Workshops, wash plants and small process lines move water, detergents and dilute chemicals between drums, tanks and machines. Many have compressed air but no safe place for an electric motor, and their operators shut a hose valve without stopping the pump. They need a small, self-priming, air-operated double-diaphragm pump that draws from a drum below it and can be serviced with hand tools. The liquid must touch no metal. Liquid and surroundings stay below 40 °C.

The pump goes onto existing skids, so its bolt pattern and pipework are fixed. We expect to sell 6,000 a year. Works cost should stay under 90 euros, tooling apart.

We make fluid equipment. We have machining, welding, sheet-metal work, plastics moulding, assembly and a test bench. Regular suppliers cover castings, forgings, rubber, sintered parts, springs, heat treatment, plating, seals and fasteners.

| Need | Target or limit |
|---|---|
| Water flow, open discharge | at least 30 L/min |
| Air supply | runs from 2 bar; bears 8.2 bar, the relief setting of the mains |
| Dry suction lift | at least 2.5 m |
| Solids passed | 1.5 mm |
| Closed discharge | may stand stalled at full air pressure; restarts when opened |
| Service interval | 5 million strokes |
| Envelope with muffler and plugs | 250 wide, 180 deep, 205 mm high |
| Mass | at most 2.0 kg |
| Mounting | four M6 bolts, 108 mm apart across the width, 61 mm front to rear |
| Suction pipe axis | 27 ± 0.5 mm above the base |
| Liquid ports | 3/8-18 NPT female, usable from either end |
| Air inlet; exhaust | 1/4-18 NPT female; 3/8-18 NPT female |

The designer's answer:

## What 8.2 bar does to a small pump

The clamped bead of each diaphragm has a mean diameter of 97 mm. Full pressure parts that joint with 0.82 × π/4 × 97² = 6.1 kN.

The working area lies between the 38 mm centre plates and the bead's 93 mm inside. At the mean of 65.5 mm it is 3,370 mm². The rod can therefore see 0.82 × 3,370 = 2.8 kN. That is 72 MPa in its 7 mm neck, and 160 MPa in the 4.7 mm relief of the studs at its ends. Tightening loads that relief first: 4.5 N m gives about 4,500 / (0.2 × 6.35) = 3.5 kN, or 204 MPa, plus twist. Annealed 303 could yield at that, so the studs need cold-drawn bar with a stated yield strength, which is still to be specified.

With the valve tripping about 9 mm either side of the middle, a stroke moves 18 × 3,370 = 61 mL. The fold gives some of that away, so I count on 57 mL. Then 30 L/min takes about 530 strokes a minute, and the air valve has to survive that rate.

## Choosing the layout

| Question | Option | At the brief's limits | Result |
|---|---|---|---|
| Liquid parts | PVDF | resists more chemicals, but is about twice as dense as PP and far dearer | loses on cost and mass |
| | PP | enough for dilute chemicals below 40 °C | chosen |
| Centre body | die-cast aluminium | stronger, but spilt alkali attacks it | loses |
| | glass-filled PP | moulds with its air passages | chosen |
| Chamber joints | eight screws a side | 760 N each, as point loads on plastic that creeps; 16 screws to undo | loses |
| | V-band clamps | load spread round the rim; two bolts a side | chosen |
| Manifold joints | eight short screws | threads in creeping plastic | loses |
| | four long bolts | plastic held in compression | chosen |

The suction manifold lies at the bottom and the discharge manifold on top. All four check valves then pass liquid upward, and trapped gas leaves by itself. The feet are part of the suction manifold and set its axis at 26.9 mm. Their 8 mm slots take the M6 bolts at 61 mm. Both ends of each manifold are tapped, and a plug closes the end not used. Each manifold also has a closed centre stub for an optional port.

## A valve that cannot stop halfway

| Drive | Behaviour | Result |
|---|---|---|
| Rod pushes the slide | at mid-travel the slide's lands sit over both side ports, so the pump can stop there | loses |
| Pilot air shifts a 12 mm spool | only 0.2 × 113 = 23 N at 2 bar | loses |
| Rod loads a spring toggle | 50 N sideways at any pressure | chosen |

A collar on the rod swings a forked lever. A spring stands between the lever and a shuttle, which carries a slide cup over three slots in a ground port plate. The lever passes dead centre when its pivot, the shuttle's nose and the spring's edge are in line. That is at 7.5 mm of rod travel, 3.5 mm before the rod's stop. The rod runs on to about 9 mm while the valve shifts.

The collar has 8.5 mm of slack on the rod's neck, so the lever snaps ahead of the rod. It lands with the collar flat on the cavity wall and the collar's centre 11.9 mm from the middle.

The spring has a rate of 16 N/mm and gives 109 N at dead centre. After the lever's snap it gives 97 N at 31°, so 97 × sin 31° = 50 N pushes the shuttle. The cup is then pressed down by 83 N of spring and about 66 N of air, and it moves up to a friction coefficient of 50/149 = 0.34. Greased acetal on ground steel should stay well below that.

Shuttle and rod move opposite ways, so the two air channels change sides in the muffler plate, one above the exhaust and one below.

## Priming, solids and sealing

For dry lift, the dish follows the blown-out diaphragm closely and leaves little dead volume. The estimated gap is 1.6 mm.

Each check valve has a 19.05 mm PTFE ball on a 12.5 mm bore, with 4 mm of lift. The narrowest way past the ball is just over 2 mm, even with the ball against its guides.

The diaphragm's rim bead is squeezed from 7.5 to 6.4 mm. A second bead round the stud goes from 3.2 to 2.3 mm, set by the stud's shoulder. PP covers the stud on the liquid side, so no metal is wetted. The O-rings are nitrile, which bleach and other oxidisers attack; the buyer has yet to list the chemicals, and if these are among them the rings must change to EPDM.

## Materials and processes at 6,000 a year

| Pieces | Material | Process | What it asks of the shape |
|---|---|---|---|
| Manifolds, chambers | PP | injection moulded; ports taper-tapped | cored bolt passages, draft, columns pulled both ways |
| Seats, cages | PP | injection moulded | no parting line on the seat's cone |
| Centre body | PP-GF30 | moulded over the inlet insert; seal grooves turned | rod bore moulded to size |
| Valve body, muffler plate | PP-GF30 | injection moulded; exhaust port taper-tapped | straight pull, even walls |
| Inlet insert, studs | stainless 303 | turned, knurled, threaded | collar or flange to grip plastic |
| Outer plates | PP | moulded over the studs | even plastic round the flange |
| Rod | stainless 303 | turned, tapped, ground | lead-ins for the seals |
| Clamp halves, inner plates | stainless 304, 1.5 mm | blanked and pressed | one thickness, open flanks |
| Port plate | stainless 304 | stamped, ground to 1.4 mm | webs wider than the sheet |
| Diaphragms | TPE | moulded from a centre gate; hole cut | no knit line in the fold |
| Forked lever | stainless 420 | metal injection moulded, hardened to 46 HRC | round trunnions, blended legs |
| Collar, cup, shuttle, lever cap | acetal | injection moulded | thin walls, draft |
| Shuttle cap | PA6 | injection moulded | rubs on acetal at both ends |
| Spring | stainless 301 | coiled | closed ends |
| Gaskets | nitrile sheet | die-cut | webs of 3 mm |

Balls, O-rings, lip seals, bolts, nuts, washers, screws, plugs and muffler are bought in standard sizes.

## Order of assembly

1. Fold the lip seals into the centre body, slide in the rod and snap on the collar.
2. Build lever, toggle, shuttle, cup, middle gasket, port plate, back gasket and muffler plate into the valve body. Two small screws hold the stack.
3. Hold the lever with a 7/64 inch hex key and fit the front gasket. Bring up the valve until the fork is in the collar, draw the key, close the joint and drive six screws.
4. Put an inner plate, diaphragm and outer plate on each rod end. Tighten to 4.5 N m.
5. Add chambers and clamps.
6. Push in the check valves, add O-rings and manifolds, and tighten the long bolts.
7. Fit plugs and muffler. Test for leaks, priming and restart.

## Check against the brief

| Target | Verdict |
|---|---|
| 30 L/min | to be tested; needs about 530 strokes a minute |
| Runs from 2 bar | to be tested; the diaphragm gives 0.2 × 3,370 = 670 N |
| Bears 8.2 bar | missed in part, see below |
| Dry lift 2.5 m | to be tested |
| Solids 1.5 mm | met in the check valves, just over 2 mm; to be tested in the dish, where a stretched diaphragm may close the gap |
| Stalled at full pressure | missed for long stalls; restart to be tested |
| 5 million strokes | missed on estimate at 8.2 bar, where the chambers reach local yield and the centre body is at or above its fatigue limit; the rest to be tested |
| Envelope | met: 225 × 160 × 183 mm, over plugs, clamp ears and muffler |
| Mass | met on estimate as drawn: 1.7 kg; to be added up again with the stronger chambers and centre body |
| Mounting, suction height | met: 108 × 61 mm; 26.9 mm |
| Ports | met: positions as asked, thread crests at the standard's size; to be checked with an L1 plug gauge |
| No wetted metal | met |
| Service with hand tools | met: spanners, screwdrivers and a hex key |
| 6,000 a year | met by moulded, pressed and turned pieces |
| 90 euros | not costed; served by PP, one chamber design for both sides, one clamp half used four times and four identical check valves |

**Chambers.** Where dish and column meet, I estimate 32 to 36 MPa at 8.2 bar, which is local yield for PP. The pump should not stand stalled for long at full pressure, least of all warm. It needs a pressure cycling test. The wall there must be thickened or ribbed on its outside, clear of the clamps, until the stress stays below both PP's creep strength and its fatigue limit at 40 °C; the size has to be worked out, and it will use some of the 0.3 kg in hand. The model that follows has neither this change nor the centre body's below yet, and it must not be released before both are in.

**Centre body.** The root of its dish is estimated at 50 MPa, at or above its fatigue limit. That is the price of refusing aluminium. The root needs ribs or a thicker wall, worked out to bring it safely below that limit and its creep strength at 40 °C, at 8.2 bar, and to clear the clamps.

**Toggle.** Lever, collar and spring work near their fatigue limits. They are wear parts and need an endurance run.

**Threads.** The tapped ports have 12 mm of thread and the inlet 10 mm. At the mouth the standard's thread is 17.05 and 13.62 mm across its roots and 0.8 × 1.411 = 1.13 mm deep a side, which puts its crests at 14.8 and 11.4 mm. The cores have these sizes there and taper 1 in 16 with the thread; straight cores of 15 and 11.7 mm would leave the crests 0.2 and 0.3 mm short. The taper narrows the passages behind to 12.2 mm in the middle of the manifolds and 10.8 mm in the inlet. The threads need an L1 plug gauge check and tape.

design.py (build123d, millimetres) builds the pieces and their assembly, and ends with product, the parts list, where each made piece names the folder of its shop programs. Its other words: bodies: what moves as one, the first standing still; joins: how the copies of a body hold; joints: a tree, each at 0 in the pose drawn; after: joints that move first; holds_by: the pair that keeps a setting, or hand, or load; stops: copies that meet at the end of a range; loops: pins that close a linkage; springs: their two ends; order: each copy with the way it comes from, and how far; show: about six seconds of the product at work; along: threaded on before the wire is fixed; slings: cloth or cord fast to two bodies; yearly: how many are made in a year; spec: the ratings, loads, sizes and flows of such a product. Part 1 of 2:

FILE: design.py
"""Air-operated double-diaphragm pump, 3/8 inch, clamped polypropylene."""
from math import asin, atan2, cos, degrees, hypot, radians, sin, sqrt, tan

from build123d import *


DRAFT, SLIM = 1, 0.55  # degrees: usual draft, and that of long cores and tall walls
WALL, ROOF, SHEET = 3.5, 2.8, 1.5
BAR = 8.2  # highest air and liquid pressure

# Heights above the base
SUCTION_Z, LOWER_PAD_Z, LOWER_JOINT_Z, AXIS_Z = 26.9, 34.3, 46, 98
UPPER_JOINT_Z, UPPER_PAD_Z, DISCHARGE_Z = 131, 164, 169

# Threads: major diameter, pitch. The ports are cut with NPT taper taps to ASME B1.20.1, 13.62 and 17.05 across at the mouth,
# and seal with tape; they are drawn plain, at their size about two turns in
NPT_1_4, NPT_3_8, NPT_1_2 = (13.5, 1.411), (16.83, 1.411), (21.3, 1.814)
NPT_TAPER, NPT_DEPTH, NPT_SINK = 1 / 32, 0.8, 0.4  # taper a side, depth of thread in pitches, and the mouth's countersink
UNC_1_4, UNC_5_16, NO_8 = (6.35, 1.27), (7.94, 1.411), (4.2, 1.41)

# Manifolds; the end ports are 3/8-18 NPT, with a core at the standard's crests that tapers with the thread
PORT_X, PIPE_D, BOSS_D, BOSS_L = 108.6, 22.2, 26, 12.5
PORT_DRILL, PORT_DEPTH, RISER_D = 14.8, 12, 12.5
TOP_STUB_D, TOP_STUB_L, STUB_END_Z, STUB_TIP, STUB_TURNS, GUSSET_X = 27, 21, 1.5, 20.7, 7, 8  # the bottom stub is 1/2-14 NPT
STUB_BORE, BOWL_D, BOWL_RIB = 14.2, 27.2, 3.5  # the bowls lie under the suction seats
FOOT_X, FOOT_W, FOOT_L, FOOT_T, FOOT_RIB, SLOT_Y, SLOT_W = 54, 24.5, 76, 4, 3.5, 30.5, 8
PLUG_L, PLUG_HEAD, PLUG_SQUARE = 10, 7.5, 14

# Columns and their bolts
COLUMN_X, COLUMN_R, NOSE_R, NOSE_Y, BOLT_Y = 82.5, 19.2, 9.5, 21.5, 22.6
PASSAGE_R, PASSAGE_WALL, BOLT_HOLE = 18.3, 2, 7
BOLT_L, WASHER_T, NUT_H = 152.4, 1.6, 5.6

# Check valves, from the joint face up
SEAT_D, SEAT_H, CRUSH, POCKET_D, CAGE_D, CAGE_H, CAGE_WALL = 32.5, 5.5, (2.6, 4.4), 31.2, 28.5, 21.5, 2
STOP_RIB, CAGE_PLAY, CAGE_FIT, SEAT_FIT, PILOT_D, PILOT_H, PILOT_HOLE, POCKET_LEAD = (2.4, 10), 0.2, 0.1, 0.06, 16, 2, 16.6, 0.4
BALL_D, BALL_LIFT, SEAT_CONE, RING_D, RING_CORD = 19.05, 4, 1.6, 28, 2.5
GATE_FLAT = SEAT_D / 2 - 0.7  # from the seat's axis; the gate's vestige stands on it, clear of the pocket
BALL_Z = SEAT_H - SEAT_CONE - RISER_D / 2 + BALL_D / sqrt(2)

# Diaphragms and flanges
DIAPHRAGM_X, FLANGE_R = 48.5, 53
WEB, PINCH, BEAD, BEAD_GAP, BEAD_R = 2.5, 2.3, 7.5, 6.4, (46.5, 50.5)  # free and squeezed
HUB_BEAD, HUB_BEAD_R = 3.2, (6, 8.5)  # seals round the stud
FOLD_R, FOLD_H, PLATE_R, PLATE_T, PLATE_HEX, PLATE_H = (21, 41), 4.2, 19, (5.5, 8), 19.05, 12.5
PLATE_HOLE, STUD_FLANGE, STUD_BOSS, STUD_STEPS, STUD_SHOULDER, STUD_L = 6.5, 30, 14, (2, 5, 9.5), 9.2, 14.5
STUD_PILOT, RELIEF_D, RELIEF_W = 1.2, 4.7, 2
DISH_X, NECK_R, NECK_X, NECK_BLEND = 16.8, 28, 23.5, 2
DISH_ROOM, NECK_WALL, WINDOW_W = [(11.8, 22), (9.6, 33, 30), (5.6, 42.7, 3)], 4.7, 24  # depths and radii that clear the blown-out diaphragm

# Band clamps
BAND_R, BAND_W, BAND_DEPTH, BAND_FLANK, BAND_CORNER, BAND_HOLE = 56.7, 16, 10, 15, 3, (5, 7, 2.4)
SPLIT, EAR_BEND, EAR_DEPTH, EAR_BOLT, EAR_TIP = 35, 5, 8, 70, 81
WIDE_EAR, NARROW_EAR = (7.5, 20.5, 23.5, 15), (6.5, 15.5, 15.5, 7)  # height, width at root and tip, flank angle
STOP_DEPTH, STOP_RAMP = 11.5, 4  # the narrow ear's flanks close on the wide ear's web and carry the bolt's load
CARRIAGE_L, NECK_SQUARE, EAR_HOLE = 31.75, 8, 8.5

# Rod and seals
STROKE, TRIP, ROD_BORE, ROD_D, ROD_NECK, ROD_THREAD = 22, 9, 9.7, 9.5, 7, 15.5  # the valve trips about TRIP from the middle, before the stops
ROD_DRILL, ROD_LEAD, NECK_LEAD = 5.1, (0.5, 1.5), 0.4
ROD_END = DIAPHRAGM_X - PINCH / 2 - SHEET
HUB_X = ROD_END - STROKE / 2
SEAL_X, SEAL_D, SEAL_W, SEAL_LEAD = 29, 14.3, 3.6, 1  # groove of a 3/8 x 9/16 inch U-cup
COLLAR_D, COLLAR_RIM, COLLAR_L, COLLAR_MOUTH, LOST = 9.5, 16, 17, 6.5, 8.5  # the collar slides LOST on the neck, so the lever snaps ahead of the rod
RIM_W, COLLAR_END, FLAT_L = 1.8, 13, 5.5  # the collar's ends taper, to clear the lever's cap
NECK_L = COLLAR_L + LOST

# Centre body; the air inlet is 1/4-18 NPT, with a core at the standard's crests that tapers with the thread
BARREL_R, SHOULDER_R, INLET_Y, INLET_Z, INLET_D, INLET_BLEND, LUG_Z, LUG_D = 23.5, 29, -36, 7, 27, 2.5, -11, 12.5
INSERT_D, INSERT_COLLAR, INSERT_STEPS, INSERT_L, INSERT_DRILL, INSERT_THREAD = 15.9, 19, (4, 12), 14, 11.4, 10
CAVITY, AIR_PORT, AIR_PORT_X = (41.4, 41, 7.5), (4.5, 13.5), 25.5

# Air valve: distances behind the rod
VALVE_W, VALVE_H, EAR_R, FACE_Y, GASKET, GASKET_GAP, VALVE_T = 62, 48, 5.5, 32.5, 1, 0.8, 9
VALVE_Y = FACE_Y + GASKET_GAP
COVER_Y = VALVE_Y + VALVE_T + GASKET_GAP
COVER_T, EXHAUST_Y, EXHAUST_D = 11, 65.4, 25  # the exhaust is 3/8-18 NPT
SCREWS = [(0, 25), (0, -25), *[(x, z) for x in (25.5, -25.5) for z in (12.2, -12.2)]]
GASKET_WINDOW = (40, 39, 7)
SCREW_L, SCREW_HOLE, SCREW_PILOT = 31.75, 4.4, 3.5
TIES, TIE_L, TIE_HOLE, TIE_PILOT = [(17, 0), (-17, 0)], 22, 3.2, 2.4
PORT, PORT_PITCH, THROW, RIM = (2.5, 6.5), 5, 2.5, 1  # the port plate's slots, and the valve body's rim round it
SLOT, SLOT_PITCH, CHANNEL, CHANNEL_Z = (3, 8), 6, 4, 9  # behind the port plate
SEAL_WINDOW, SEAL_PORT, SEAL_PORT_X = (24, 35, 2), (3.5, 12, 1), 25  # in the middle gasket
LAPPED = SHEET - 0.1  # thickness of the port plate
PLATE_Y = VALVE_Y + VALVE_T - LAPPED
CUP, HOLLOW, LAND, SHUTTLE, SKIRT, RIB_L, RIB_FLANK = (17, 9.5, 6.5), 8, 2, (21, 18, 8.7), 2.5, 10, 14
PIVOT_Y, TRUNNION_D, TRUNNION_L, LEVER_W, LEVER_LEG, LOBE_D, FORK_W = 39, 2.5, 3, 28, 4, 5, 15.8
LEG_T, LEG_KNEE, LEG_BLEND = TRUNNION_D, 8, 0.4  # the lever's legs take the blow at the end of each snap, and widen once past the shuttle
TOP_Y, SEAT_Y, CAP_D, CAP_T, NOSE_D, STEM_D, STEM_L, SLEEVE_L = 9.7, 24, 15, 1.3, 1.6, 4, 10.3, 8
TOP_RISE, ROCKER_L, WIRE, COILS, SPRING_FREE = 1.8, 13, 1.8, 2.5, 18
LOBE_TIP, REST = 0.8, 14.5  # off the pump the lever rests on the frame, with its fork REST from the middle
FRAME_H, WAIST, KEY_Z, HEX_KEY = 14, 7.8, 9.6, 2.78  # from the valve body's back; a 7/64 inch key sets the lever for fitting
LIPS = LAPPED + SHUTTLE[2] + 0.4  # the valve body's lips over the shuttle
REACH = (CAVITY[0] - COLLAR_L) / 2 - FACE_Y * tan(radians(SLIM))  # each snap ends with the collar flat on the cavity's wall, short of the rod's shoulder


def toggle_at(collar):
    """For a place of the collar: the lever's angle, where its edge is, and the toggle's length and angle to the shuttle on the right."""
    lean = asin(collar / PIVOT_Y)
    x, y = (PIVOT_Y - TOP_Y) * sin(lean), PIVOT_Y - (PIVOT_Y - TOP_Y) * cos(lean)
    return degrees(lean), (x, y), hypot(THROW / 2 - x, SEAT_Y - y), degrees(atan2(THROW / 2 - x, SEAT_Y - y))


LEAN, TOP, TOGGLE_L, TOGGLE_ANGLE = toggle_at(-LOST / 2)  # as drawn: the rod is in the middle, and the spring holds the collar to the left
SWING, TILT = -toggle_at(-REST)[0], toggle_at(-REST)[3]  # the most, either way, off the pump
LANDING, LANDING_TILT = -toggle_at(-REACH)[0], toggle_at(-REACH)[3]  # the most on it
SPRING_L = TOGGLE_L - TOP_RISE - CAP_T

UP = (Align.CENTER, Align.CENTER, Align.MIN)
REAR = Plane((0, 0, 0), (1, 0, 0), (0, 1, 0))
CUT = Mode.SUBTRACT


def slope(length, angle=DRAFT):
    return length * tan(radians(angle))


def outline(*corners):
    """A face through (u, v) corners; a third number rounds that corner."""
    with BuildSketch() as face:
        Polygon(*[c[:2] for c in corners], align=None)
        for u, v, radius in (c for c in corners if len(c) == 3):
            fillet(face.vertices().sort_by_distance((u, v))[0], radius)
    return face.sketch


def both_sides(*corners):
    """Corners, followed by their mirror images across u = 0."""
    return [*corners, *[(-c[0], *c[1:]) for c in reversed(corners) if c[0]]]


def oblong(width, height, radius):
    with BuildSketch() as face:
        RectangleRounded(width, height, radius)
    return face.sketch


def disc(diameter):
    with BuildSketch() as face:
        Circle(diameter / 2)
    return face.sketch


def drafted(sketch, height, angle=DRAFT):
    """An extrusion from z = 0 whose walls lean in by the angle."""
    prisms = []
    for face in sketch.faces():
        with BuildPart() as prism:
            extrude(face, height)
            if angle:
                draft([f for f in prism.faces() if abs(f.normal_at().Z) < 0.5], Plane.XY, angle)
        prisms.append(prism.solid())
    return Part(prisms)


def diamond(grow=0.0):
    """The section of a column: round in the middle, with a nose for each bolt."""
    lean, r, nose = asin((COLUMN_R - NOSE_R) / NOSE_Y), COLUMN_R + grow, NOSE_R + grow
    return outline(*both_sides((0, -r / sin(lean), nose), (r / cos(lean), 0, r), (0, r / sin(lean), nose)))


def bolt_passages(inside=PASSAGE_R):
    """Crescents that core out both noses of a column."""
    with BuildSketch() as face:
        add(diamond(-PASSAGE_WALL))
        Circle(inside, mode=CUT)
        fillet([v for v in face.vertices() if abs(v.Y) < inside], 1.1)
    return face.sketch


def bolt_holes(height):
    with BuildPart() as holes:
        with GridLocations(0, 2 * BOLT_Y, 1, 2):
            Cylinder(BOLT_HOLE / 2, height, align=UP)
    return holes.part


def valve_pocket(height):
    """A step for the seat with a lead-in for its O-ring, and the room above it, with two ribs that end over the cage and hold it down."""
    with BuildPart() as room:
        add([drafted(disc(SEAT_D + 2 * POCKET_LEAD), 2 * POCKET_LEAD, 30), drafted(disc(SEAT_D), SEAT_H, SLIM), drafted(disc(POCKET_D), height, SLIM)])
        with Locations(*[(0, y, SEAT_H + CAGE_H + CAGE_PLAY) for y in (-POCKET_D / 2, POCKET_D / 2)]):
            add(drafted(oblong(*STOP_RIB, 0.5), height, -SLIM), mode=CUT)
    return room.part


def pipe_thread(size, depth):
    """The room of a tapped port with its countersink, from z = 0."""
    r = size[0] / 2
    with BuildPart() as room:
        revolve(Plane.XZ * outline((0, 0), (r + NPT_SINK, 0), (r, NPT_SINK), (r, depth), (0, depth)))
    return room.part


def port(length, tapped):
    """A cored passage from z = 0, with 3/8-18 NPT at its mouth; the core tapers with the thread, then has draft."""
    mouth, root = PORT_DRILL / 2, PORT_DRILL / 2 - PORT_DEPTH * NPT_TAPER
    with BuildPart() as room:
        revolve(Plane.XZ * outline((0, 0), (mouth, 0), (root, PORT_DEPTH), (root - slope(length - PORT_DEPTH, SLIM), length), (0, length)))
        if tapped:
            add(pipe_thread(NPT_3_8, PORT_DEPTH))
    return room.part


def pipe():
    with BuildPart() as bar:
        revolve(Plane.XZ * outline(*both_sides((PORT_X, 0), (PORT_X, BOSS_D / 2, 1.2), (PORT_X - BOSS_L, BOSS_D / 2, 1.2),
                                               (PORT_X - BOSS_L - 1, PIPE_D / 2 + 0.1, 1), (COLUMN_X, PIPE_D / 2))), Axis.X)
    return bar.part


PIPE_ENDS = [Pos(x, 0, 0) * Rot(0, -90 if x > 0 else 90, 0) for x in (-PORT_X, PORT_X)]


def make_discharge_manifold(tapped=True):
    joint, height = UPPER_JOINT_Z - DISCHARGE_Z, UPPER_PAD_Z - UPPER_JOINT_Z
    sockets = Locations((-COLUMN_X, 0, joint), (COLUMN_X, 0, joint))
    with BuildPart() as manifold:
        add(REAR * drafted(disc(TOP_STUB_D), TOP_STUB_L))
        fillet(manifold.edges().sort_by(Axis.Y)[-1], 1.2)
        add(Plane.XZ.offset(-TOP_STUB_L) * drafted(disc(TOP_STUB_D - 2 * ROOF), TOP_STUB_L - ROOF), mode=CUT)  # closed by the pipe
        with sockets:
            add(drafted(diamond(), height, 0))
            add([drafted(bolt_passages(), height - ROOF, SLIM), valve_pocket(height - ROOF)], mode=CUT)
            add(bolt_holes(height), mode=CUT)
        add(pipe())
        with sockets:
            add([valve_pocket(SEAT_H + CAGE_H), drafted(disc(RISER_D), -joint, SLIM)], mode=CUT)
        add([end * port(PORT_X, tapped) for end in PIPE_ENDS], mode=CUT)
    return manifold.part


def foot_slots():
    with BuildSketch() as face:
        with GridLocations(0, 2 * SLOT_Y + 10, 1, 2):
            SlotCenterToCenter(10, SLOT_W, rotation=90)
    return drafted(face.sketch, FOOT_T + 0.5)


def foot():
    """A slotted sole with two ribs and a web, standing on z = 0."""
    half, toe = FOOT_W / 2, FOOT_L / 2
    with BuildPart() as part:
        extrude(Plane.YZ * outline(*both_sides((toe, 0), (toe, FOOT_T, 1), (PIPE_D / 2 - 1, SUCTION_Z))), half + 1, both=True)
        extrude(outline(*both_sides((half, -toe), (half + slope(toe, SLIM), 0), (half, toe))), SUCTION_Z, mode=Mode.INTERSECT)
        for side in (Plane.XZ, REAR):
            middle = Plane(side.offset(toe).origin + (0, 0, FOOT_T + SUCTION_Z / 2 - 0.4), side.x_dir, -side.z_dir)
            add(middle * drafted(oblong(FOOT_W - 2 * FOOT_RIB + 0.8, SUCTION_Z, 1.5), toe - FOOT_RIB / 2, SLIM), mode=CUT)
        add(foot_slots(), mode=CUT)
    return part.part


def stub():
    """The closed bottom port with its moulded taper thread, standing on z = 0."""
    r, tip, pitch, height = NPT_1_2[0] / 2, STUB_TIP / 2, NPT_1_2[1], SUCTION_Z - STUB_END_Z
    depth, flat = NPT_DEPTH * pitch - 0.1, 0.06
    wide = flat + slope(depth + 0.05, 30)
    with BuildPart() as part:
        revolve(Plane.XZ * outline((0, 0), (tip - 1.6, 0), (tip + 1.6 * NPT_TAPER, 1.6), (r, (r - tip) / NPT_TAPER), (r, height), (0, height)))
        for z in (k * pitch for k in range(-1, STUB_TURNS)):
            crest = tip + z * NPT_TAPER
            groove = Plane.XZ * outline((crest - depth, -flat), (crest + 0.05, -wide), (crest + 0.05, wide), (crest - depth, flat))
            helix = Edge.make_helix(pitch, pitch, crest, angle=degrees(NPT_TAPER))
            add(Pos(0, 0, z) * Rot(0, 0, 90) * Solid.sweep(groove.face(), helix, is_frenet=True), mode=CUT)
        add(drafted(disc(STUB_BORE), height), mode=CUT)
    return part.part


def bowl():
    """Cores out a pad inside its O-ring and drains into the pipe; four ribs carry the seat and centre its pilot."""
    with BuildSketch() as face:
        Circle(BOWL_D / 2)
        for angle in (55, 125):
            with PolarLocations((BOWL_D + PILOT_HOLE) / 4 + 1, 2, angle):
                RectangleRounded((BOWL_D - PILOT_HOLE) / 2 + 2, BOWL_RIB, 0.8, mode=CUT)
    return face.sketch


def make_suction_manifold(tapped=True):
    joint, height = LOWER_JOINT_Z - SUCTION_Z, LOWER_JOINT_Z - LOWER_PAD_Z
    pads = Locations(*[Pos(x, 0, joint) * Rot(180, 0, 0) for x in (-COLUMN_X, COLUMN_X)])
    gusset = extrude(Plane.YZ * outline(*both_sides((17, height), (PIPE_D / 2 - 1, joint + 2))), 1, both=True)
    with BuildPart() as manifold:
        with pads:
            add(drafted(diamond(-0.25), height, 3))
            add([drafted(bolt_passages(PASSAGE_R - 1), height - ROOF, 1.5), bolt_holes(height)], mode=CUT)
            add([Pos(x, 0, 0) * gusset for x in (-GUSSET_X, GUSSET_X)])
        add(pipe())
        with pads:
            add(drafted(bowl(), height - ROOF, SLIM), mode=CUT)
        with Locations((-FOOT_X, 0, -SUCTION_Z), (FOOT_X, 0, -SUCTION_Z)):
            add(foot())
        add(Pos(0, 0, STUB_END_Z - SUCTION_Z) * stub())
        with pads:
            add(drafted(disc(RISER_D), joint, SLIM), mode=CUT)
        add([end * port(PORT_X, tapped) for end in PIPE_ENDS], mode=CUT)
    return manifold.part


def flange():
    """Corners (x, r) of a flange behind the diaphragm's plane: land, bead groove, lip and the cone that the band wedges."""
    cone = lambda r: BAND_W / 2 - SHEET / cos(radians(BAND_FLANK)) + slope(BAND_R - r, BAND_FLANK)
    inner, outer, edge = BEAD_R[0] - 0.6, BEAD_R[1] + 0.6, BAND_R - BAND_DEPTH - 1
    return [(5.8, inner - 2.5, 1), (PINCH / 2, inner - 2.2, 1), (PINCH / 2, inner), (BEAD_GAP / 2, inner + 0.1, 0.5),
            (BEAD_GAP / 2, outer - 0.1, 0.5), (0, outer), (0, FLANGE_R), (cone(FLANGE_R), FLANGE_R, 0.8), (cone(edge), edge)]


def neck(radius, rise=3.5):
    """Between dish and column: round, and drawn up to the column's top, so that trapped gas leaves."""
    lean, top = radians(30), radius + rise
    u, v, half = radius * cos(lean), radius * sin(lean), (radius - top * sin(lean)) / cos(lean)
    with BuildSketch() as face:
        with BuildLine():
            FilletPolyline((u, v), (half, top), (-half, top), (-u, v), radius=6)
            ThreePointArc((-u, v), (0, -radius), (u, v))
        make_face()
    return face.sketch


def window():
    """Joins the dish to the column's bore."""
    shape = neck(NECK_R - NECK_WALL - 0.3) & Pos(0, NECK_R) * oblong(WINDOW_W, 100, WINDOW_W / 2 - 1)
    return Plane.YZ.offset(DISH_X) * drafted(shape, COLUMN_X - DIAPHRAGM_X - DISH_X - 7)


def sump():
    """A hollow at the foot of the neck, which cores out the place where dish and column meet."""
    return Plane.YZ.offset(9) * Pos(0, -10) * drafted(disc(45), 8.5, 52)


def make_chamber():
    x, top, bottom = COLUMN_X - DIAPHRAGM_X, UPPER_JOINT_Z - AXIS_Z, LOWER_JOINT_Z - AXIS_Z
    ends = [(Plane((x, 0, top), (1, 0, 0), (0, 0, -1)), top), (Plane((x, 0, bottom)), -bottom)]
    with BuildPart() as chamber:
        revolve(outline(*flange()[1:], (13, 37.5, 25), (DISH_X, NECK_R - 1), (DISH_X, 0), (DISH_ROOM[0][0], 0), *DISH_ROOM), Axis.X)
        add(Plane.YZ.offset(DISH_X - 4) * drafted(neck(NECK_R), NECK_X - DISH_X + 4, 2))
        fillet(chamber.edges(Select.NEW), NECK_BLEND)
        fillet(chamber.faces().sort_by(Axis.X)[-1].edges(), 1.5)
        for end, length in ends:
            add(Plane((x, 0, 0), (1, 0, 0), -end.z_dir) * drafted(diamond(0.3), length, SLIM))
        for end, length in ends:
            add(end * drafted(bolt_passages(), length, SLIM), mode=CUT)
        add(Plane.YZ.offset(5) * drafted(neck(NECK_R - NECK_WALL + 0.4, 4), NECK_X - ROOF - 5, 2), mode=CUT)
        fillet(chamber.edges(Select.NEW).filter_by_position(Axis.X, 0, DISH_X), 3)
        add([sump(), window()], mode=CUT)
        add([Pos(x, 0, bottom) * valve_pocket(top - bottom - ROOF), ends[0][0] * drafted(disc(PILOT_HOLE), WALL)], mode=CUT)
    return chamber.part


def valve_corners(inset=0.0):
    """The outline shared by the centre body's rear face, the outer gaskets, the valve body and the muffler plate."""
    w, h, apex = VALVE_W / 2 - inset, VALVE_H / 2 - inset, SCREWS[0][1] + (EAR_R - inset) / cos(radians(55))
    upper = [(w, 15 - 0.55 * inset, 5 - inset), (17 - 0.3 * inset, h, 8 - inset), ((apex - h) / tan(radians(55)), h, 6 + inset), (0, apex, EAR_R - inset)]
    return both_sides(*[(u, -v, r) for u, v, r in reversed(upper)], *upper)

def valve_holes():
    """Six screw holes and the two side ports."""
    with BuildSketch() as face:
        with Locations(*SCREWS):
            Circle(SCREW_HOLE / 2)
        with GridLocations(2 * AIR_PORT_X, 0, 2, 1):
            RectangleRounded(*AIR_PORT, 1)
    return face.sketch


def slots(size, pitch):
    """Left, exhaust and right port."""
    with BuildSketch() as face:
        with GridLocations(pitch, 0, 3, 1):
            RectangleRounded(*size, 0.8)
    return face.sketch


def make_insert():
    r, collar, bore, (front, back) = INSERT_D / 2, INSERT_COLLAR / 2, INSERT_DRILL / 2, INSERT_STEPS
    root = bore - INSERT_THREAD * NPT_TAPER
    with BuildPart() as insert:
        revolve(Plane.XZ * outline((bore, 0), (r, 0), (r, front), (collar, front), (collar, back), (r, back), (r, INSERT_L), (root, INSERT_L), (root, INSERT_THREAD)))
        add(pipe_thread(NPT_1_4, INSERT_THREAD), mode=CUT)
    return insert.part


INSERT_AT = Pos(0, INLET_Y, INLET_Z) * REAR.location

def air_ports():
    """From the valve face into the recess of each dish."""
    with BuildPart() as rooms:
        for x in (-AIR_PORT_X, AIR_PORT_X):
            add(Plane.XZ.offset(-FACE_Y) * Pos(x, 0) * drafted(oblong(*AIR_PORT, 1), FACE_Y - 16, SLIM))
    return rooms.part


def air_dish():
    """The room behind the right diaphragm, with the rod's hub standing in its recess."""
    floor, (depth, r, _) = CAVITY[0] / 2 + 2.7, flange()[0]
    with BuildPart() as room:
        revolve(outline((HUB_X, 0), (HUB_X, 9, 0.5), (floor, 9.5, 1), (floor, BARREL_R - 3, 0.5), (27, BARREL_R - 2.8, 2), (30.5, SHOULDER_R - WALL, 2),
                        (37, SHOULDER_R - WALL + 1, 2), (DIAPHRAGM_X - depth, r - 1.2), (DIAPHRAGM_X - depth, 0)), Axis.X)
    return room.part


def air_cavity():
    """Holds supply air round the rod and the lever; its floor follows the barrel."""
    with BuildPart() as room:
        add(Plane.XZ.offset(-FACE_Y) * drafted(oblong(*CAVITY), FACE_Y + BARREL_R, SLIM))
        with BuildSketch(Plane.YZ):
            Circle(BARREL_R - WALL)
            Rectangle(FACE_Y, VALVE_H, align=(Align.MIN, Align.CENTER))
        extrude(amount=CAVITY[0], both=True, mode=Mode.INTERSECT)
        add(INSERT_AT * Pos(0, 0, INSERT_L) * drafted(disc(INLET_D - 2 * WALL), 17, -DRAFT))
    return room.part


def make_centre_body(machined=True):
    rim = [(DIAPHRAGM_X - c[0], *c[1:]) for c in flange()]
    boss = lambda z, d: Plane.XZ * Pos(0, z) * drafted(disc(d + 2 * slope(-INLET_Y)), -INLET_Y)
    with BuildPart() as body:
        revolve(outline(*both_sides((rim[0][0], 0), *rim, (33.5, SHOULDER_R + 0.5, 3), (28.5, SHOULDER_R - 0.5, 4), (25, BARREL_R, 5))), Axis.X)
        add(boss(INLET_Z, INLET_D))
        fillet(body.edges(Select.NEW), INLET_BLEND)
        add([boss(LUG_Z, LUG_D), REAR * drafted(outline(*valve_corners()), FACE_Y, SLIM)])
        add(Pos(15, 0, 0) * Rot(120, 0, 0) * Pos(0, 0, BARREL_R - 1) * drafted(disc(10), 1.4, 35))  # pad of the date stamp
        add([air_dish(), Rot(0, 0, 180) * air_dish(), air_cavity(), air_ports()], mode=CUT)
        for u, v in SCREWS:  # the holes in the long ears go on, to core them out
            add(Plane.XZ.offset(-FACE_Y) * Pos(u, v) * drafted(disc(SCREW_PILOT), 12.5 if u else FACE_Y - ROOF, SLIM), mode=CUT)
        add(REAR.offset(INLET_Y) * Pos(0, -LUG_Z) * drafted(disc(6.5), 16), mode=CUT)
        add([INSERT_AT * make_insert(), INSERT_AT * drafted(disc(INSERT_D), INSERT_L, 0)], mode=CUT)
        # the rod's bore is moulded to size, so that it keeps its skin of resin
        revolve(outline(*both_sides((HUB_X, 0), (HUB_X, ROD_BORE / 2 + slope(SEAL_LEAD, 30)), (HUB_X - SEAL_LEAD, ROD_BORE / 2))), Axis.X, mode=CUT)
        for x in (-SEAL_X, SEAL_X) if machined else ():
            extrude(Plane.YZ.offset(x) * disc(SEAL_D), SEAL_W / 2, both=True, mode=CUT)
    return body.part


def band(inset=0.0, extra=0.0):
    """The filled shape of a clamp half, inset below its outside, with flanks longer by extra."""
    def section(u, n, lean, width, flank, depth):
        half = lambda d: width / 2 + slope(d, flank) - inset / cos(radians(flank))
        shape = outline(*both_sides((half(depth + extra), -depth - extra), (half(inset), -inset, BAND_CORNER - inset)))
        return (Pos(0, u, n) * Rot(90 - lean, 0, 0) * shape).face()

    with BuildPart() as bar:
        for side, (height, root, tip, flank), depth in ((-1, WIDE_EAR, EAR_DEPTH), (1, NARROW_EAR, STOP_DEPTH)):
            start = asin((height + EAR_BEND) / (BAND_R + EAR_BEND))
            u, turn = side * (BAND_R + EAR_BEND) * cos(start), side * (90 - degrees(start))
            revolve(section(0, BAND_R, 0, BAND_W, BAND_FLANK, BAND_DEPTH), Axis((0, 0, 0), (-side, 0, 0)), abs(turn))
            steps = [(turn * (1 - k / 6), k / 6) for k in range(7)]
            loft([section(u - EAR_BEND * sin(radians(a)), height + EAR_BEND * (1 - cos(radians(a))), a, BAND_W + (root - BAND_W) * f * f,
                          BAND_FLANK + (flank - BAND_FLANK) * f * f, BAND_DEPTH + (EAR_DEPTH - BAND_DEPTH) * f) for a, f in steps])
            ear = EAR_TIP - abs(u)
            stations = [(0, EAR_DEPTH), *([(STOP_RAMP, depth)] if depth > EAR_DEPTH else []), (ear + extra, depth)]
            loft([section(u + side * s, height, 0, root + (tip - root) * s / ear, flank, deep) for s, deep in stations], ruled=True)
    return bar.part


def make_clamp_half():
    with BuildPart() as clamp:
        add(band())
        add(band(SHEET, 2), mode=CUT)
        with BuildSketch():
            RectangleRounded(*BAND_HOLE)
            with Locations((0, -EAR_BOLT)):
                RectangleRounded(EAR_HOLE, EAR_HOLE, 0.8)
            with Locations((0, EAR_BOLT)):
                Circle(EAR_HOLE / 2)
        extrude(amount=BAND_R + 1, mode=CUT)
    return clamp.part


def make_diaphragm():
    t, (inner, outer), mid = WEB / 2, FOLD_R, sum(FOLD_R) / 2
    with BuildPart() as diaphragm:
        revolve(Plane.XZ * outline((STUD_SHOULDER / 2, -t), (inner + 1.5, -t, 3 + WEB), (mid, FOLD_H + 1.5 - t, 8), (outer - 1.5, -t, 3 + WEB), (BEAD_R[0], -t),
                                   (BEAD_R[0], -BEAD / 2, 1.5), (BEAD_R[1], -BEAD / 2, 1.5), (BEAD_R[1], BEAD / 2, 1.5), (BEAD_R[0], BEAD / 2, 1.5), (BEAD_R[0], t),
                                   (outer - 0.6, t, 3), (mid, FOLD_H + 2.2 + t, 8 + WEB), (inner + 0.6, t, 3), (STUD_SHOULDER / 2, t)))
        revolve(Plane.XZ * Pos(sum(HUB_BEAD_R) / 2, 0) * oblong(HUB_BEAD_R[1] - HUB_BEAD_R[0], HUB_BEAD, 0.9))
    return diaphragm.part


def dished(inner, outer):
    """The inner plate's section between two radii: flat, with its rim turned 45 degrees away from the diaphragm."""
    knee, lap, lip = PLATE_R - 3, slope(SHEET, 22.5), outer - PLATE_R + 3
    return outline((inner, 0), (knee, 0, 3 + SHEET), (outer, lip), (outer, lip + 1), (outer - SHEET * sqrt(2) + 1, lip + 1), (knee - lap, SHEET, 3), (inner, SHEET))


def make_inner_plate():
    with BuildPart() as plate:
        revolve(Plane.XZ * dished(PLATE_HOLE / 2, PLATE_R))
    return plate.part


def hexagon(flats, height):
    """A hexagon with its corners chamfered, standing on z = 0."""
    with BuildPart() as head:
        with BuildSketch():
            RegularPolygon(flats / 2, 6, major_radius=False)
        extrude(amount=height)
        r, c = flats / 2 - 0.1, flats * 0.06
        revolve(Plane.XZ * outline((0, 0), (r, 0), (r + 1.7 * c, c), (r + 1.7 * c, height - c), (r, height), (0, height)), mode=Mode.INTERSECT)
    return head.part


def shank(diameter, length):
    with BuildPart() as bar:
        Cylinder(diameter / 2, length, align=(Align.CENTER, Align.CENTER, Align.MAX))
        chamfer(bar.edges().sort_by(Axis.Z)[0], diameter / 8)
    return bar.part


def make_long_bolt():
    with BuildPart() as bolt:
        add([hexagon(11.1, 4), shank(UNC_1_4[0], BOLT_L)])
    return bolt.part


def make_stud():  # z = 0 is the outer plate's face; the knurled flange backs the plate, and the shoulder sets the diaphragm's pinch
    (low, high, top), r, shoulder, relief, tip = STUD_STEPS, UNC_1_4[0] / 2, STUD_SHOULDER / 2, -PINCH - STUD_PILOT, -PINCH - STUD_L
    with BuildPart() as stud:
        revolve(Plane.XZ * outline((0, top), (STUD_BOSS / 2, top), (STUD_BOSS / 2, high), (STUD_FLANGE / 2, high), (STUD_FLANGE / 2, low), (shoulder, low, 0.5),
                                   (shoulder, -PINCH), (r, -PINCH), (r, relief), (RELIEF_D / 2, relief), (RELIEF_D / 2, relief - RELIEF_W), (r, relief - RELIEF_W),
                                   (r, tip + 0.8), (r - 0.8, tip), (0, tip)))
    return stud.part


def make_outer_plate():  # takes a 3/4 inch spanner
    with BuildPart() as plate:
        revolve(Plane.XZ * outline((0, 0), (PLATE_R, 0, 2), (PLATE_R, 2.2), (PLATE_R - 0.2, PLATE_T[0]), (PLATE_HEX / 2, PLATE_T[1]), (0, PLATE_T[1])))
        with BuildSketch():
            RegularPolygon(PLATE_HEX / 2, 6, major_radius=False)
            fillet(vertices(), 1)
        extrude(amount=PLATE_H, taper=SLIM)
        add(make_stud(), mode=CUT)
    return plate.part


def make_rod():
    r, tap, core = ROD_D / 2, UNC_1_4[0] / 2, ROD_DRILL / 2
    with BuildPart() as rod:
        revolve(Plane.XZ * outline(*[(c[1], c[0]) for c in both_sides(
            (ROD_END - ROD_THREAD - 3 - slope(core, 31), 0), (ROD_END - ROD_THREAD - 3, core), (ROD_END - ROD_THREAD, core), (ROD_END - ROD_THREAD, tap),
            (ROD_END, tap), (ROD_END, r - ROD_LEAD[0]), (ROD_END - ROD_LEAD[1], r), (NECK_L / 2 + NECK_LEAD, r), (NECK_L / 2, r - NECK_LEAD),
            (NECK_L / 2, ROD_NECK / 2))]))
    return rod.part


def make_lip_seal():
    bore, outside, h = ROD_D / 2, SEAL_D / 2, SEAL_W / 2 - 0.2
    with BuildPart() as seal:
        revolve(Plane.XZ * outline((bore, h), (bore - 0.25, -h), (bore + 0.6, -h), (bore + 1, 0), (outside - 1, 0), (outside - 0.6, -h), (outside + 0.25, -h), (outside, h)))
    return seal.part


def vee(radius, flank, depth):
    """A V toward -v, whose tip is round about the origin."""
    apex = radius / sin(radians(flank))
    return outline(*both_sides((0, apex, radius), (slope(apex + depth, flank), -depth)))


def collar_bore():
    """Slides on the rod's neck; its mouth, toward -y, is narrower than the neck and has a lead-in."""
    mouth, lip, rim = COLLAR_MOUTH / 2, 2.6, COLLAR_RIM / 2
    with BuildSketch() as face:
        Circle(ROD_NECK / 2 + 0.15)
        add(Rot(0, 0, 90) * outline(*both_sides((mouth, 0), (mouth, lip), (mouth + slope(rim - lip, 10), rim))))
    return Plane.YZ.offset(-COLLAR_L / 2) * drafted(face.sketch, COLLAR_L, -SLIM)


def make_collar():  # snaps on the rod's neck; two flats in its groove let the fork keep its mouth to the front, so both lobes bear
    end, groove, barrel, rim = COLLAR_L / 2, LOBE_D / 2 + 0.12, COLLAR_D / 2, COLLAR_RIM / 2
    with BuildPart() as collar:
        revolve(outline(*both_sides((end, 0), (end, COLLAR_END / 2), (groove + 0.9 + RIM_W, rim), (groove + 0.9, rim), (groove, rim - 0.8), (groove, barrel, 0.2))), Axis.X)
        Box(2 * groove, FLAT_L, COLLAR_D, align=(Align.CENTER, Align.MAX, Align.CENTER))
        add(collar_bore(), mode=CUT)
    return collar.part


def make_lever():  # trunnions at y = 0, a round edge for the spring's cap, and two pointed lobes that run in the collar and land flat on its flanges
    w, leg, rod, edge, fork, notch = LEVER_W / 2, LEVER_W / 2 - LEVER_LEG, PIVOT_Y, PIVOT_Y - TOP_Y, COLLAR_D / 2 + 0.25, FORK_W / 2
    lobe, flank = LOBE_D / 2, radians(LANDING)
    with BuildPart() as lever:
        extrude(outline(*both_sides((notch, edge), (notch, rod), (fork, rod), (fork, rod - 6, 3))), SHEET / 2, both=True)
        extrude(Plane.YZ * Pos(edge, 0) * disc(SHEET), notch, both=True)
        extrude(outline((leg, 0), (w, 0), (w, rod + 1, 3), (notch, rod + 1), (notch, edge - 4), (leg, LEG_KNEE)), LEG_T / 2, both=True)
        mirror(about=Plane.YZ)
        fillet([e for face in lever.faces().filter_by(Axis.X) for root in face.inner_wires() for e in root.edges()], LEG_BLEND)
        for side in (-1, 1):
            extrude(Plane.YZ.offset(side * leg) * disc(TRUNNION_D), side * (LEVER_LEG + TRUNNION_L))
            with BuildSketch(Plane.YZ.offset(side * fork)):
                with Locations((rod, 0)):
                    add(outline(*both_sides((0, -lobe / cos(flank), lobe), (lobe / sin(flank), 0, LOBE_TIP), (0, lobe / cos(flank), lobe))))
            extrude(amount=side * (notch - fork))
    return lever.part


def make_lever_cap():  # its groove rocks on the lever's edge, about z = 0
    guide, top = CAP_D / 2 - WIRE - 0.2, TOP_RISE + SLEEVE_L
    with BuildPart() as cap:
        revolve(Plane.XZ * outline((0, TOP_RISE - CAP_T), (CAP_D / 2, TOP_RISE - CAP_T), (CAP_D / 2, TOP_RISE), (guide, TOP_RISE), (guide - 0.1, TOP_RISE + 1.5),
                                   (4, TOP_RISE + 2), (3.8, top, 0.5), (STEM_D / 2 + 0.15, top), (STEM_D / 2 + 0.15 - slope(SLEEVE_L, SLIM), TOP_RISE + 0.4), (0, TOP_RISE + 0.4)))
        extrude(Plane.XZ * outline(*both_sides((2.7, TOP_RISE - CAP_T), (2.2, -1.1))), ROCKER_L / 2, both=True)
        extrude(Plane.XZ * vee(SHEET / 2 + 0.05, TILT - SWING + 2, 2), CAP_D, both=True, mode=CUT)
    return cap.part


def make_shuttle_cap():  # its groove rocks on the shuttle's rib, about z = 0
    guide = CAP_D / 2 - WIRE - 0.2
    with BuildPart() as cap:
        revolve(Plane.XZ * outline((0, 0), (CAP_D / 2, 0), (CAP_D / 2, CAP_T), (guide, CAP_T), (guide - 0.1, CAP_T + 1.5), (STEM_D / 2, CAP_T + 1.5),
                                   (STEM_D / 2 - slope(STEM_L, SLIM), CAP_T + STEM_L, 0.5), (0, CAP_T + STEM_L)))
        extrude(Plane.XZ * outline(*both_sides((1.6, 0), (1.2, -1.5))), RIB_L / 2 + 1.8, both=True)
        extrude(Plane.XZ * vee(NOSE_D / 2 + 0.05, TILT + RIB_FLANK + 2, 2), RIB_L / 2 + 0.25, both=True, mode=CUT)
    return cap.part


def make_spring():
    with BuildPart() as spring:
        Cylinder(CAP_D / 2, SPRING_L, align=UP)
        Hole(CAP_D / 2 - WIRE)
    return spring.part


def make_slide_cup():  # its hollow joins one side port to the exhaust; supply air gets under both open ends, whose runners keep it from tipping
    with BuildPart() as cup:
        add(drafted(oblong(*CUP[:2], 0.5), CUP[2], SLIM))
        with GridLocations(HOLLOW + LAND, 0, 3, 1):
            add(drafted(oblong(HOLLOW, PORT[1], 0.8), CUP[2] - 1.8), mode=CUT)
    return cup.part


def make_shuttle():  # z = 0 is the port plate
    skirt, nose = Plane.XY.offset(SKIRT), PLATE_Y - SEAT_Y
    with BuildPart() as shuttle:
        extrude(Plane.XZ * Pos(0, nose) * vee(NOSE_D / 2, RIB_FLANK, nose - SKIRT), RIB_L, both=True)
        add(drafted(oblong(SHUTTLE[0], RIB_L + 2 * slope(nose, SLIM), 1), nose + NOSE_D, SLIM), mode=Mode.INTERSECT)
        add(skirt * drafted(oblong(*SHUTTLE[:2], 2), SHUTTLE[2] - SKIRT, SLIM))
        add(skirt * drafted(oblong(CUP[0] + 0.2, CUP[1] + 0.2, 0.5), CUP[2] - SKIRT, SLIM), mode=CUT)
        add(Plane.XY.offset(CUP[2]) * drafted(oblong(2.6, RIB_L - 4, 0.8), 5, 6), mode=CUT)
        with Locations(*[(0, y * (SHUTTLE[1] + CUP[1]) / 4, SKIRT) for y in (-1, 1)]):
            add(drafted(oblong(CUP[0], 1.3, 0.5), CUP[2] - SKIRT, SLIM), mode=CUT)
    return shuttle.part


def make_port_plate():  # covers the muffler plate's channels, so that both its gaskets are squeezed all round
    with BuildPart() as plate:
        extrude(outline(*valve_corners(RIM + 0.2)) - valve_holes() - slots(PORT, PORT_PITCH), LAPPED)
        with Locations(*TIES):
            Hole(TIE_HOLE / 2)
    return plate.part


def make_valve_body():  # z = 0 is its back
    pivot, front = VALVE_Y + VALVE_T - PIVOT_Y, Plane((0, 0, VALVE_T), (1, 0, 0), (0, 0, -1))
    room, recess, slot = (SHUTTLE[0] + THROW, SHUTTLE[1] + 0.4), LAPPED + GASKET_GAP, LEVER_W / 2 + 0.3
    face = lambda z, lean: slope(z - pivot, lean) + LEG_T / 2 / cos(radians(lean))  # of the leaning lever
    stop = [(face(z, SWING + 0.5), z) for z in (WAIST, FRAME_H)]
    with BuildPart() as valve:
        add(drafted(outline(*valve_corners()), VALVE_T, SLIM))
        add(front * drafted(oblong(*CAVITY), VALVE_T - recess - ROOF), mode=CUT)
        add(drafted(oblong(room[0] + 5.5, room[1] + 5, 2), FRAME_H))
        add(drafted(oblong(15, LEVER_W, 1), FRAME_H))  # off the pump the lever rests on these stops
        add(drafted(oblong(8, CAVITY[1] + 2, 1), WAIST + 0.6))  # cradles for its trunnions
        for at in TIES:
            add([Pos(*at) * drafted(oblong(10, 6.4, 1), VALVE_T - 0.6), Pos(*at) * drafted(disc(6), FRAME_H - 1)])
            add(Pos(*at) * drafted(disc(TIE_PILOT), FRAME_H - 2.8, SLIM), mode=CUT)
        extrude(outline(*valve_corners(RIM)), LAPPED, mode=CUT)
        extrude(outline(*seal_corners(0.15)), recess, mode=CUT)
        add(drafted(oblong(room[0] + 2 * slope(LAPPED + SKIRT, SLIM), room[1], 1), LIPS, SLIM), mode=CUT)
        add(Plane.XY.offset(LIPS) * drafted(oblong(room[0] - 1, CAP_D + 0.6, 1), FRAME_H, -DRAFT), mode=CUT)
        extrude(Plane.XZ * outline(*both_sides((stop[0][0] + 0.1, 0), *stop)), slot, both=True, mode=CUT)
        key = face(KEY_Z + 1.6, -LEAN) + HEX_KEY  # a key in this step holds the lever as drawn, in line with the collar at mid-stroke
        extrude(Plane.XZ * outline(*both_sides((key, KEY_Z), (key + 0.1, FRAME_H))), slot, both=True, mode=CUT)
        extrude(Plane.XZ * Pos(0, pivot - 0.1) * vee(TRUNNION_D / 2 + 0.1, 7, pivot), slot + TRUNNION_L, both=True, mode=CUT)
        add(drafted(valve_holes(), VALVE_T, SLIM), mode=CUT)
    return valve.part


def channel(width):
    """From the left slot, past the exhaust, to the right side port: the shuttle and the rod move opposite ways."""
    x, y = SLOT_PITCH + 0.25, SLOT[1] / 2 - CHANNEL / 2 + 0.5
    with BuildSketch() as face:
        with BuildLine():
            FilletPolyline((-x, -y), (-x, CHANNEL_Z), (18, CHANNEL_Z), (AIR_PORT_X, y + 1.5), (AIR_PORT_X, -y), radius=5)
            offset(amount=width / 2)
        make_face()
    return face.sketch


def make_muffler_plate(tapped=True):  # z = 0 is its gasket face
    floor, boss, back = 3, EXHAUST_Y - COVER_Y, Plane((0, 0, COVER_T), (1, 0, 0), (0, 0, -1))
    with BuildPart() as plate:
        add(drafted(outline(*valve_corners()), COVER_T, SLIM))
        add(back * drafted(offset(outline(*valve_corners()), -2.5, mode=Mode.PRIVATE), COVER_T - floor), mode=CUT)
        for (x, y), d in [*[(at, 9.5) for at in SCREWS], *[(at, 7) for at in TIES]]:
            add(Pos(x, y) * drafted(disc(d), COVER_T))
            reach = hypot(x, y) if y else VALVE_W / 2 - 1
            add(Rot(0, 0, degrees(atan2(y, x))) * Pos(reach / 2, 0) * drafted(oblong(reach, 2.4, 0.5), COVER_T - 0.5))
        add(drafted(disc(EXHAUST_D + 2 * slope(boss, SLIM)), boss, SLIM))
        for turn in (Rot(), Rot(0, 0, 180)):
            add(turn * drafted(channel(CHANNEL + 4.5), CHANNEL + 2.5))
        for turn in (Rot(), Rot(0, 0, 180)):
            add(turn * drafted(channel(CHANNEL), CHANNEL), mode=CUT)
        add(Pos(0, 0, boss) * Rot(180, 0, 0) * port(boss - CHANNEL - 2.5, tapped), mode=CUT)
        add(drafted(oblong(*SLOT, 0.8), COVER_T, SLIM), mode=CUT)
        for places, d in ((SCREWS, SCREW_HOLE), (TIES, TIE_HOLE)):
            add([back * Pos(*at) * drafted(disc(d + 0.2), COVER_T, SLIM) for at in places], mode=CUT)
    return plate.part


def make_front_gasket():
    with BuildPart() as gasket:
        extrude(outline(*valve_corners()) - valve_holes() - oblong(*GASKET_WINDOW), GASKET)
    return gasket.part

def seal_corners(grow=0.0):
    """The middle gasket, which lies between the screws."""
    upper = [(VALVE_W / 2 - RIM - 0.2, 9.1, 1), (22.3, 9.1, 1), (22.3, 17.5, 3), (15.5, 21.8, 3)]
    return both_sides(*[(u + grow, -v - grow, r) for u, v, r in reversed(upper)], *[(u + grow, v + grow, r) for u, v, r in upper])


def make_middle_gasket():  # keeps supply air from the side ports and from the port plate's edge
    with BuildPart() as gasket:
        with BuildSketch():
            add(outline(*seal_corners()) - oblong(*SEAL_WINDOW))
            with GridLocations(2 * SEAL_PORT_X, 0, 2, 1):
                RectangleRounded(*SEAL_PORT, mode=CUT)
        extrude(amount=GASKET)
        with Locations(*TIES):
            Hole(TIE_HOLE / 2)
    return gasket.part


def make_back_gasket():
    with BuildPart() as gasket:
        extrude(outline(*valve_corners()) - valve_holes() - slots(SLOT, SLOT_PITCH), GASKET)
        with Locations(*TIES):
            Hole(TIE_HOLE / 2)
    return gasket.part

def make_seat():  # is pushed into its pocket by thumb; its chamfer crushes the O-ring into the corner of the joint, and its pilot lines up manifold and column
    r, bore, spigot, pilot = (SEAT_D + SEAT_FIT) / 2 - slope(SEAT_H, SLIM), RISER_D / 2, (CAGE_D + CAGE_FIT) / 2 - CAGE_WALL, PILOT_D / 2
    with BuildPart() as seat:
        revolve(Plane.XZ * outline((bore + 0.1, -PILOT_H), (pilot - 0.7, -PILOT_H), (pilot, 1 - PILOT_H), (pilot, 0), (SEAT_D / 2 - CRUSH[0], 0), (r, CRUSH[1]), (r, SEAT_H),
                                   (spigot, SEAT_H), (spigot, SEAT_H + 1.7), (spigot - 0.3, SEAT_H + 2), (spigot - 1.5, SEAT_H + 2), (spigot - 2.5, SEAT_H),
                                   (bore + SEAT_CONE, SEAT_H), (bore, SEAT_H - SEAT_CONE)))
        split(bisect_by=Plane.YZ.offset(GATE_FLAT), keep=Keep.BOTTOM)  # the flat runs out above the O-ring
    return seat.part


def make_cage():  # is pressed on the seat, at any turn; four ribs guide the ball and stop it
    r, roof, guide = CAGE_D / 2, BALL_Z + BALL_D / 2 + BALL_LIFT - SEAT_H, BALL_D / 2 + 0.25
    top = r - slope(CAGE_H)
    with BuildPart() as cage:
        revolve(Plane.XZ * outline((r - CAGE_WALL, 0), (r, 0), (top, CAGE_H - 1), (top - 1, CAGE_H), (9, CAGE_H), (9, CAGE_H - CAGE_WALL),
                                   (top - CAGE_WALL - 1, CAGE_H - CAGE_WALL), (top - CAGE_WALL, CAGE_H - 3), (r - CAGE_WALL, 2.2)))
        rib = Plane.XZ * outline(*both_sides((top - 3, CAGE_H), (r - 1.5, CAGE_H - 3), (r - 1.5, 2.5), (guide + slope(roof, SLIM), 4), (guide, roof, 4)))
        with BuildPart(mode=Mode.PRIVATE) as ribs:
            extrude(rib, 2, both=True)
            add(drafted(oblong(CAGE_D, 1.4, 0.3), CAGE_H, -SLIM), mode=Mode.INTERSECT)
        add([Rot(0, 0, angle) * ribs.part for angle in (45, 135)])
    return cage.part


def make_nut(flats, height, diameter):
    with BuildPart() as nut:
        add(hexagon(flats, height))
        Hole(diameter / 2)
    return nut.part


def make_washer():
    with BuildPart() as washer:
        Cylinder(15.9 / 2, WASHER_T, align=UP)
        Hole(7.1 / 2)
    return washer.part


def make_carriage_bolt():
    with BuildPart() as bolt:
        with BuildSketch(Plane.XZ):
            with BuildLine():
                Polyline((0, 4.2), (0, 0), (9, 0), (9, 0.7))
                RadiusArc((9, 0.7), (0, 4.2), -13.3)
            make_face()
        revolve()
        extrude(oblong(NECK_SQUARE, NECK_SQUARE, 0.8), -4)
        add(shank(UNC_5_16[0], CARRIAGE_L))
    return bolt.part


def make_valve_screw():
    with BuildPart() as screw:
        Cylinder(4.2, 0.8, align=UP)
        add([hexagon(6.35, 3.5), shank(NO_8[0], SCREW_L)])
        with Locations((0, 0, 3.5)):
            Box(10, 1.1, 3, mode=CUT)
    return screw.part


def make_tie_screw():
    with BuildPart() as screw:
        revolve(Plane.XZ * outline((0, -TIE_L), (0.3, -TIE_L), (1.45, 2.3 - TIE_L), (1.45, 0), (2.75, 0), (2.75, 2.4, 1), (0, 2.4)))
        with Locations((0, 0, 2.4)):
            Box(3, 0.7, 2.4, mode=CUT)
            Box(0.7, 3, 2.4, mode=CUT)
    return screw.part


def make_plug():
    with BuildPart() as plug:
        add(shank(NPT_3_8[0], PLUG_L))
        extrude(oblong(PLUG_SQUARE, PLUG_SQUARE, 3.4), PLUG_HEAD)
        fillet(plug.faces().sort_by(Axis.Z)[-1].edges(), 0.6)
    return plug.part


def make_muffler():
    with BuildPart() as muffler:
        revolve(Plane.XZ * outline((5.5, -PLUG_L), (NPT_3_8[0] / 2, -PLUG_L), (NPT_3_8[0] / 2, 1), (9.5, 1), (9.5, 24, 4), (0, 24), (0, 21), (5.5, 21)))
    return muffler.part


def behind(y, x=0.0, z=0.0, flip=False):
    """A place behind the rod, with its z axis to the rear, or to the front if flipped."""
    return Pos(x, y, AXIS_Z + z) * Rot(90 if flip else -90, 0, 0)


if __name__ == "__main__":
    centre = Pos(0, 0, AXIS_Z)
    sides = [centre * Rot(0, 0, 180), centre]
    outward = lambda x: [side * Pos(x, 0, 0) * Rot(0, 90, 0) for side in sides]
    halves = [Pos(x, 0, AXIS_Z) * Rot(SPLIT + a, 0, 0) for x in (-DIAPHRAGM_X, DIAPHRAGM_X) for a in (0, 180)]
    checks = [Pos(x, 0, z) for z in (LOWER_JOINT_Z, UPPER_JOINT_Z) for x in (-COLUMN_X, COLUMN_X)]
    bolts = [Pos(x, y, 0) for x in (-COLUMN_X, COLUMN_X) for y in (-BOLT_Y, BOLT_Y)]
    toggle = behind(TOP[1], TOP[0]) * Rot(0, TOGGLE_ANGLE, 0)
    chamber, clamp, diaphragm, inner_plate, outer_plate = make_chamber(), make_clamp_half(), make_diaphragm(), make_inner_plate(), make_outer_plate()
    seat, cage, ball, ring, seal = make_seat(), make_cage(), Sphere(BALL_D / 2), Torus((RING_D + RING_CORD) / 2, RING_CORD / 2), make_lip_seal()
    stud, long_bolt, washer, nut, plug = make_stud(), make_long_bolt(), make_washer(), make_nut(11.1, NUT_H, UNC_1_4[0]), make_plug()
    carriage_bolt, clamp_nut, valve_screw, tie_screw = make_carriage_bolt(), make_nut(12.7, 6.7, UNC_5_16[0]), make_valve_screw(), make_tie_screw()
    assembly = Compound(children=[
        centre * make_centre_body(),  # Centre body-1
        centre * INSERT_AT * make_insert(),  # Air inlet insert-1
        Pos(0, 0, SUCTION_Z) * make_suction_manifold(),  # Suction manifold-1
        Pos(0, 0, DISCHARGE_Z) * make_discharge_manifold(),  # Discharge manifold-1
        *[side * Pos(DIAPHRAGM_X, 0, 0) * chamber for side in sides],  # Liquid chamber
        *[half * clamp for half in halves],  # Clamp half
        *[half * Pos(0, -EAR_BOLT, WIDE_EAR[0]) * carriage_bolt for half in halves],  # Carriage bolt
        *[half * Pos(0, -EAR_BOLT, -NARROW_EAR[0]) * Rot(180, 0, 30) * clamp_nut for half in halves],  # Clamp nut
        *[at * diaphragm for at in outward(DIAPHRAGM_X)],  # Diaphragm
        *[at * Rot(180, 0, 0) * inner_plate for at in outward(DIAPHRAGM_X - PINCH / 2)],  # Inner plate
        *[at * outer_plate for at in outward(DIAPHRAGM_X + PINCH / 2)],  # Outer plate
        *[at * stud for at in outward(DIAPHRAGM_X + PINCH / 2)],  # Stud
        centre * Rot(0, 90, 0) * make_rod(),  # Rod-1
        *[at * seal for at in outward(SEAL_X)],  # Lip seal
        centre * Pos(-LOST / 2, 0, 0) * make_collar(),  # Rod collar-1
        behind(FACE_Y + (GASKET_GAP - GASKET) / 2) * make_front_gasket(),  # Front gasket-1
        behind(VALVE_Y + VALVE_T, flip=True) * make_valve_body(),  # Valve body-1
        behind(COVER_Y - (GASKET_GAP + GASKET) / 2) * make_back_gasket(),  # Back gasket-1
        behind(COVER_Y) * make_muffler_plate(),  # Muffler plate-1
        behind(PLATE_Y + LAPPED, flip=True) * make_port_plate(),  # Port plate-1
        behind(PLATE_Y - (GASKET_GAP + GASKET) / 2) * make_middle_gasket(),  # Middle gasket-1
        behind(PLATE_Y, THROW / 2, flip=True) * make_slide_cup(),  # Slide cup-1
        behind(PLATE_Y, THROW / 2, flip=True) * make_shuttle(),  # Shuttle-1
        Pos(0, PIVOT_Y, AXIS_Z) * Rot(0, 0, LEAN) * Plane((0, 0, 0), (0, 0, 1), (1, 0, 0)).location * make_lever(),  # Forked lever-1
        toggle * make_lever_cap(),  # Lever cap-1
        toggle * Pos(0, 0, TOP_RISE) * make_spring(),  # Spring-1
        toggle * Pos(0, 0, TOGGLE_L) * Rot(180, 0, 0) * make_shuttle_cap(),  # Shuttle cap-1
        *[behind(COVER_Y + COVER_T, x, z) * valve_screw for x, z in SCREWS],  # Valve screw
        *[behind(COVER_Y + COVER_T, x, z) * tie_screw for x, z in TIES],  # Cross-recess screw
        behind(EXHAUST_Y) * make_muffler(),  # Muffler-1
        *[at * seat for at in checks],  # Valve seat
        *[at * Pos(0, 0, SEAT_H) * cage for at in checks],  # Ball cage
        *[at * Pos(0, 0, BALL_Z) * ball for at in checks],  # Check ball
        *[at * Pos(0, 0, 0.95) * ring for at in checks],  # O-ring
        *[at * Pos(0, 0, UPPER_PAD_Z + WASHER_T) * long_bolt for at in bolts],  # Long bolt
        *[at * Pos(0, 0, z) * washer for z in (UPPER_PAD_Z, LOWER_PAD_Z - WASHER_T) for at in bolts],  # Washer
        *[at * Pos(0, 0, LOWER_PAD_Z - WASHER_T - NUT_H) * nut for at in bolts],  # Manifold nut
        *[Pos(-PORT_X, 0, z) * Rot(0, -90, 0) * plug for z in (SUCTION_Z, DISCHARGE_Z)],  # Pipe plug
    ])

NATURAL, BLACK, STEEL, PALE = "#dcdbcd plastic", "#29282a plastic", "stainless steel", "white plastic"
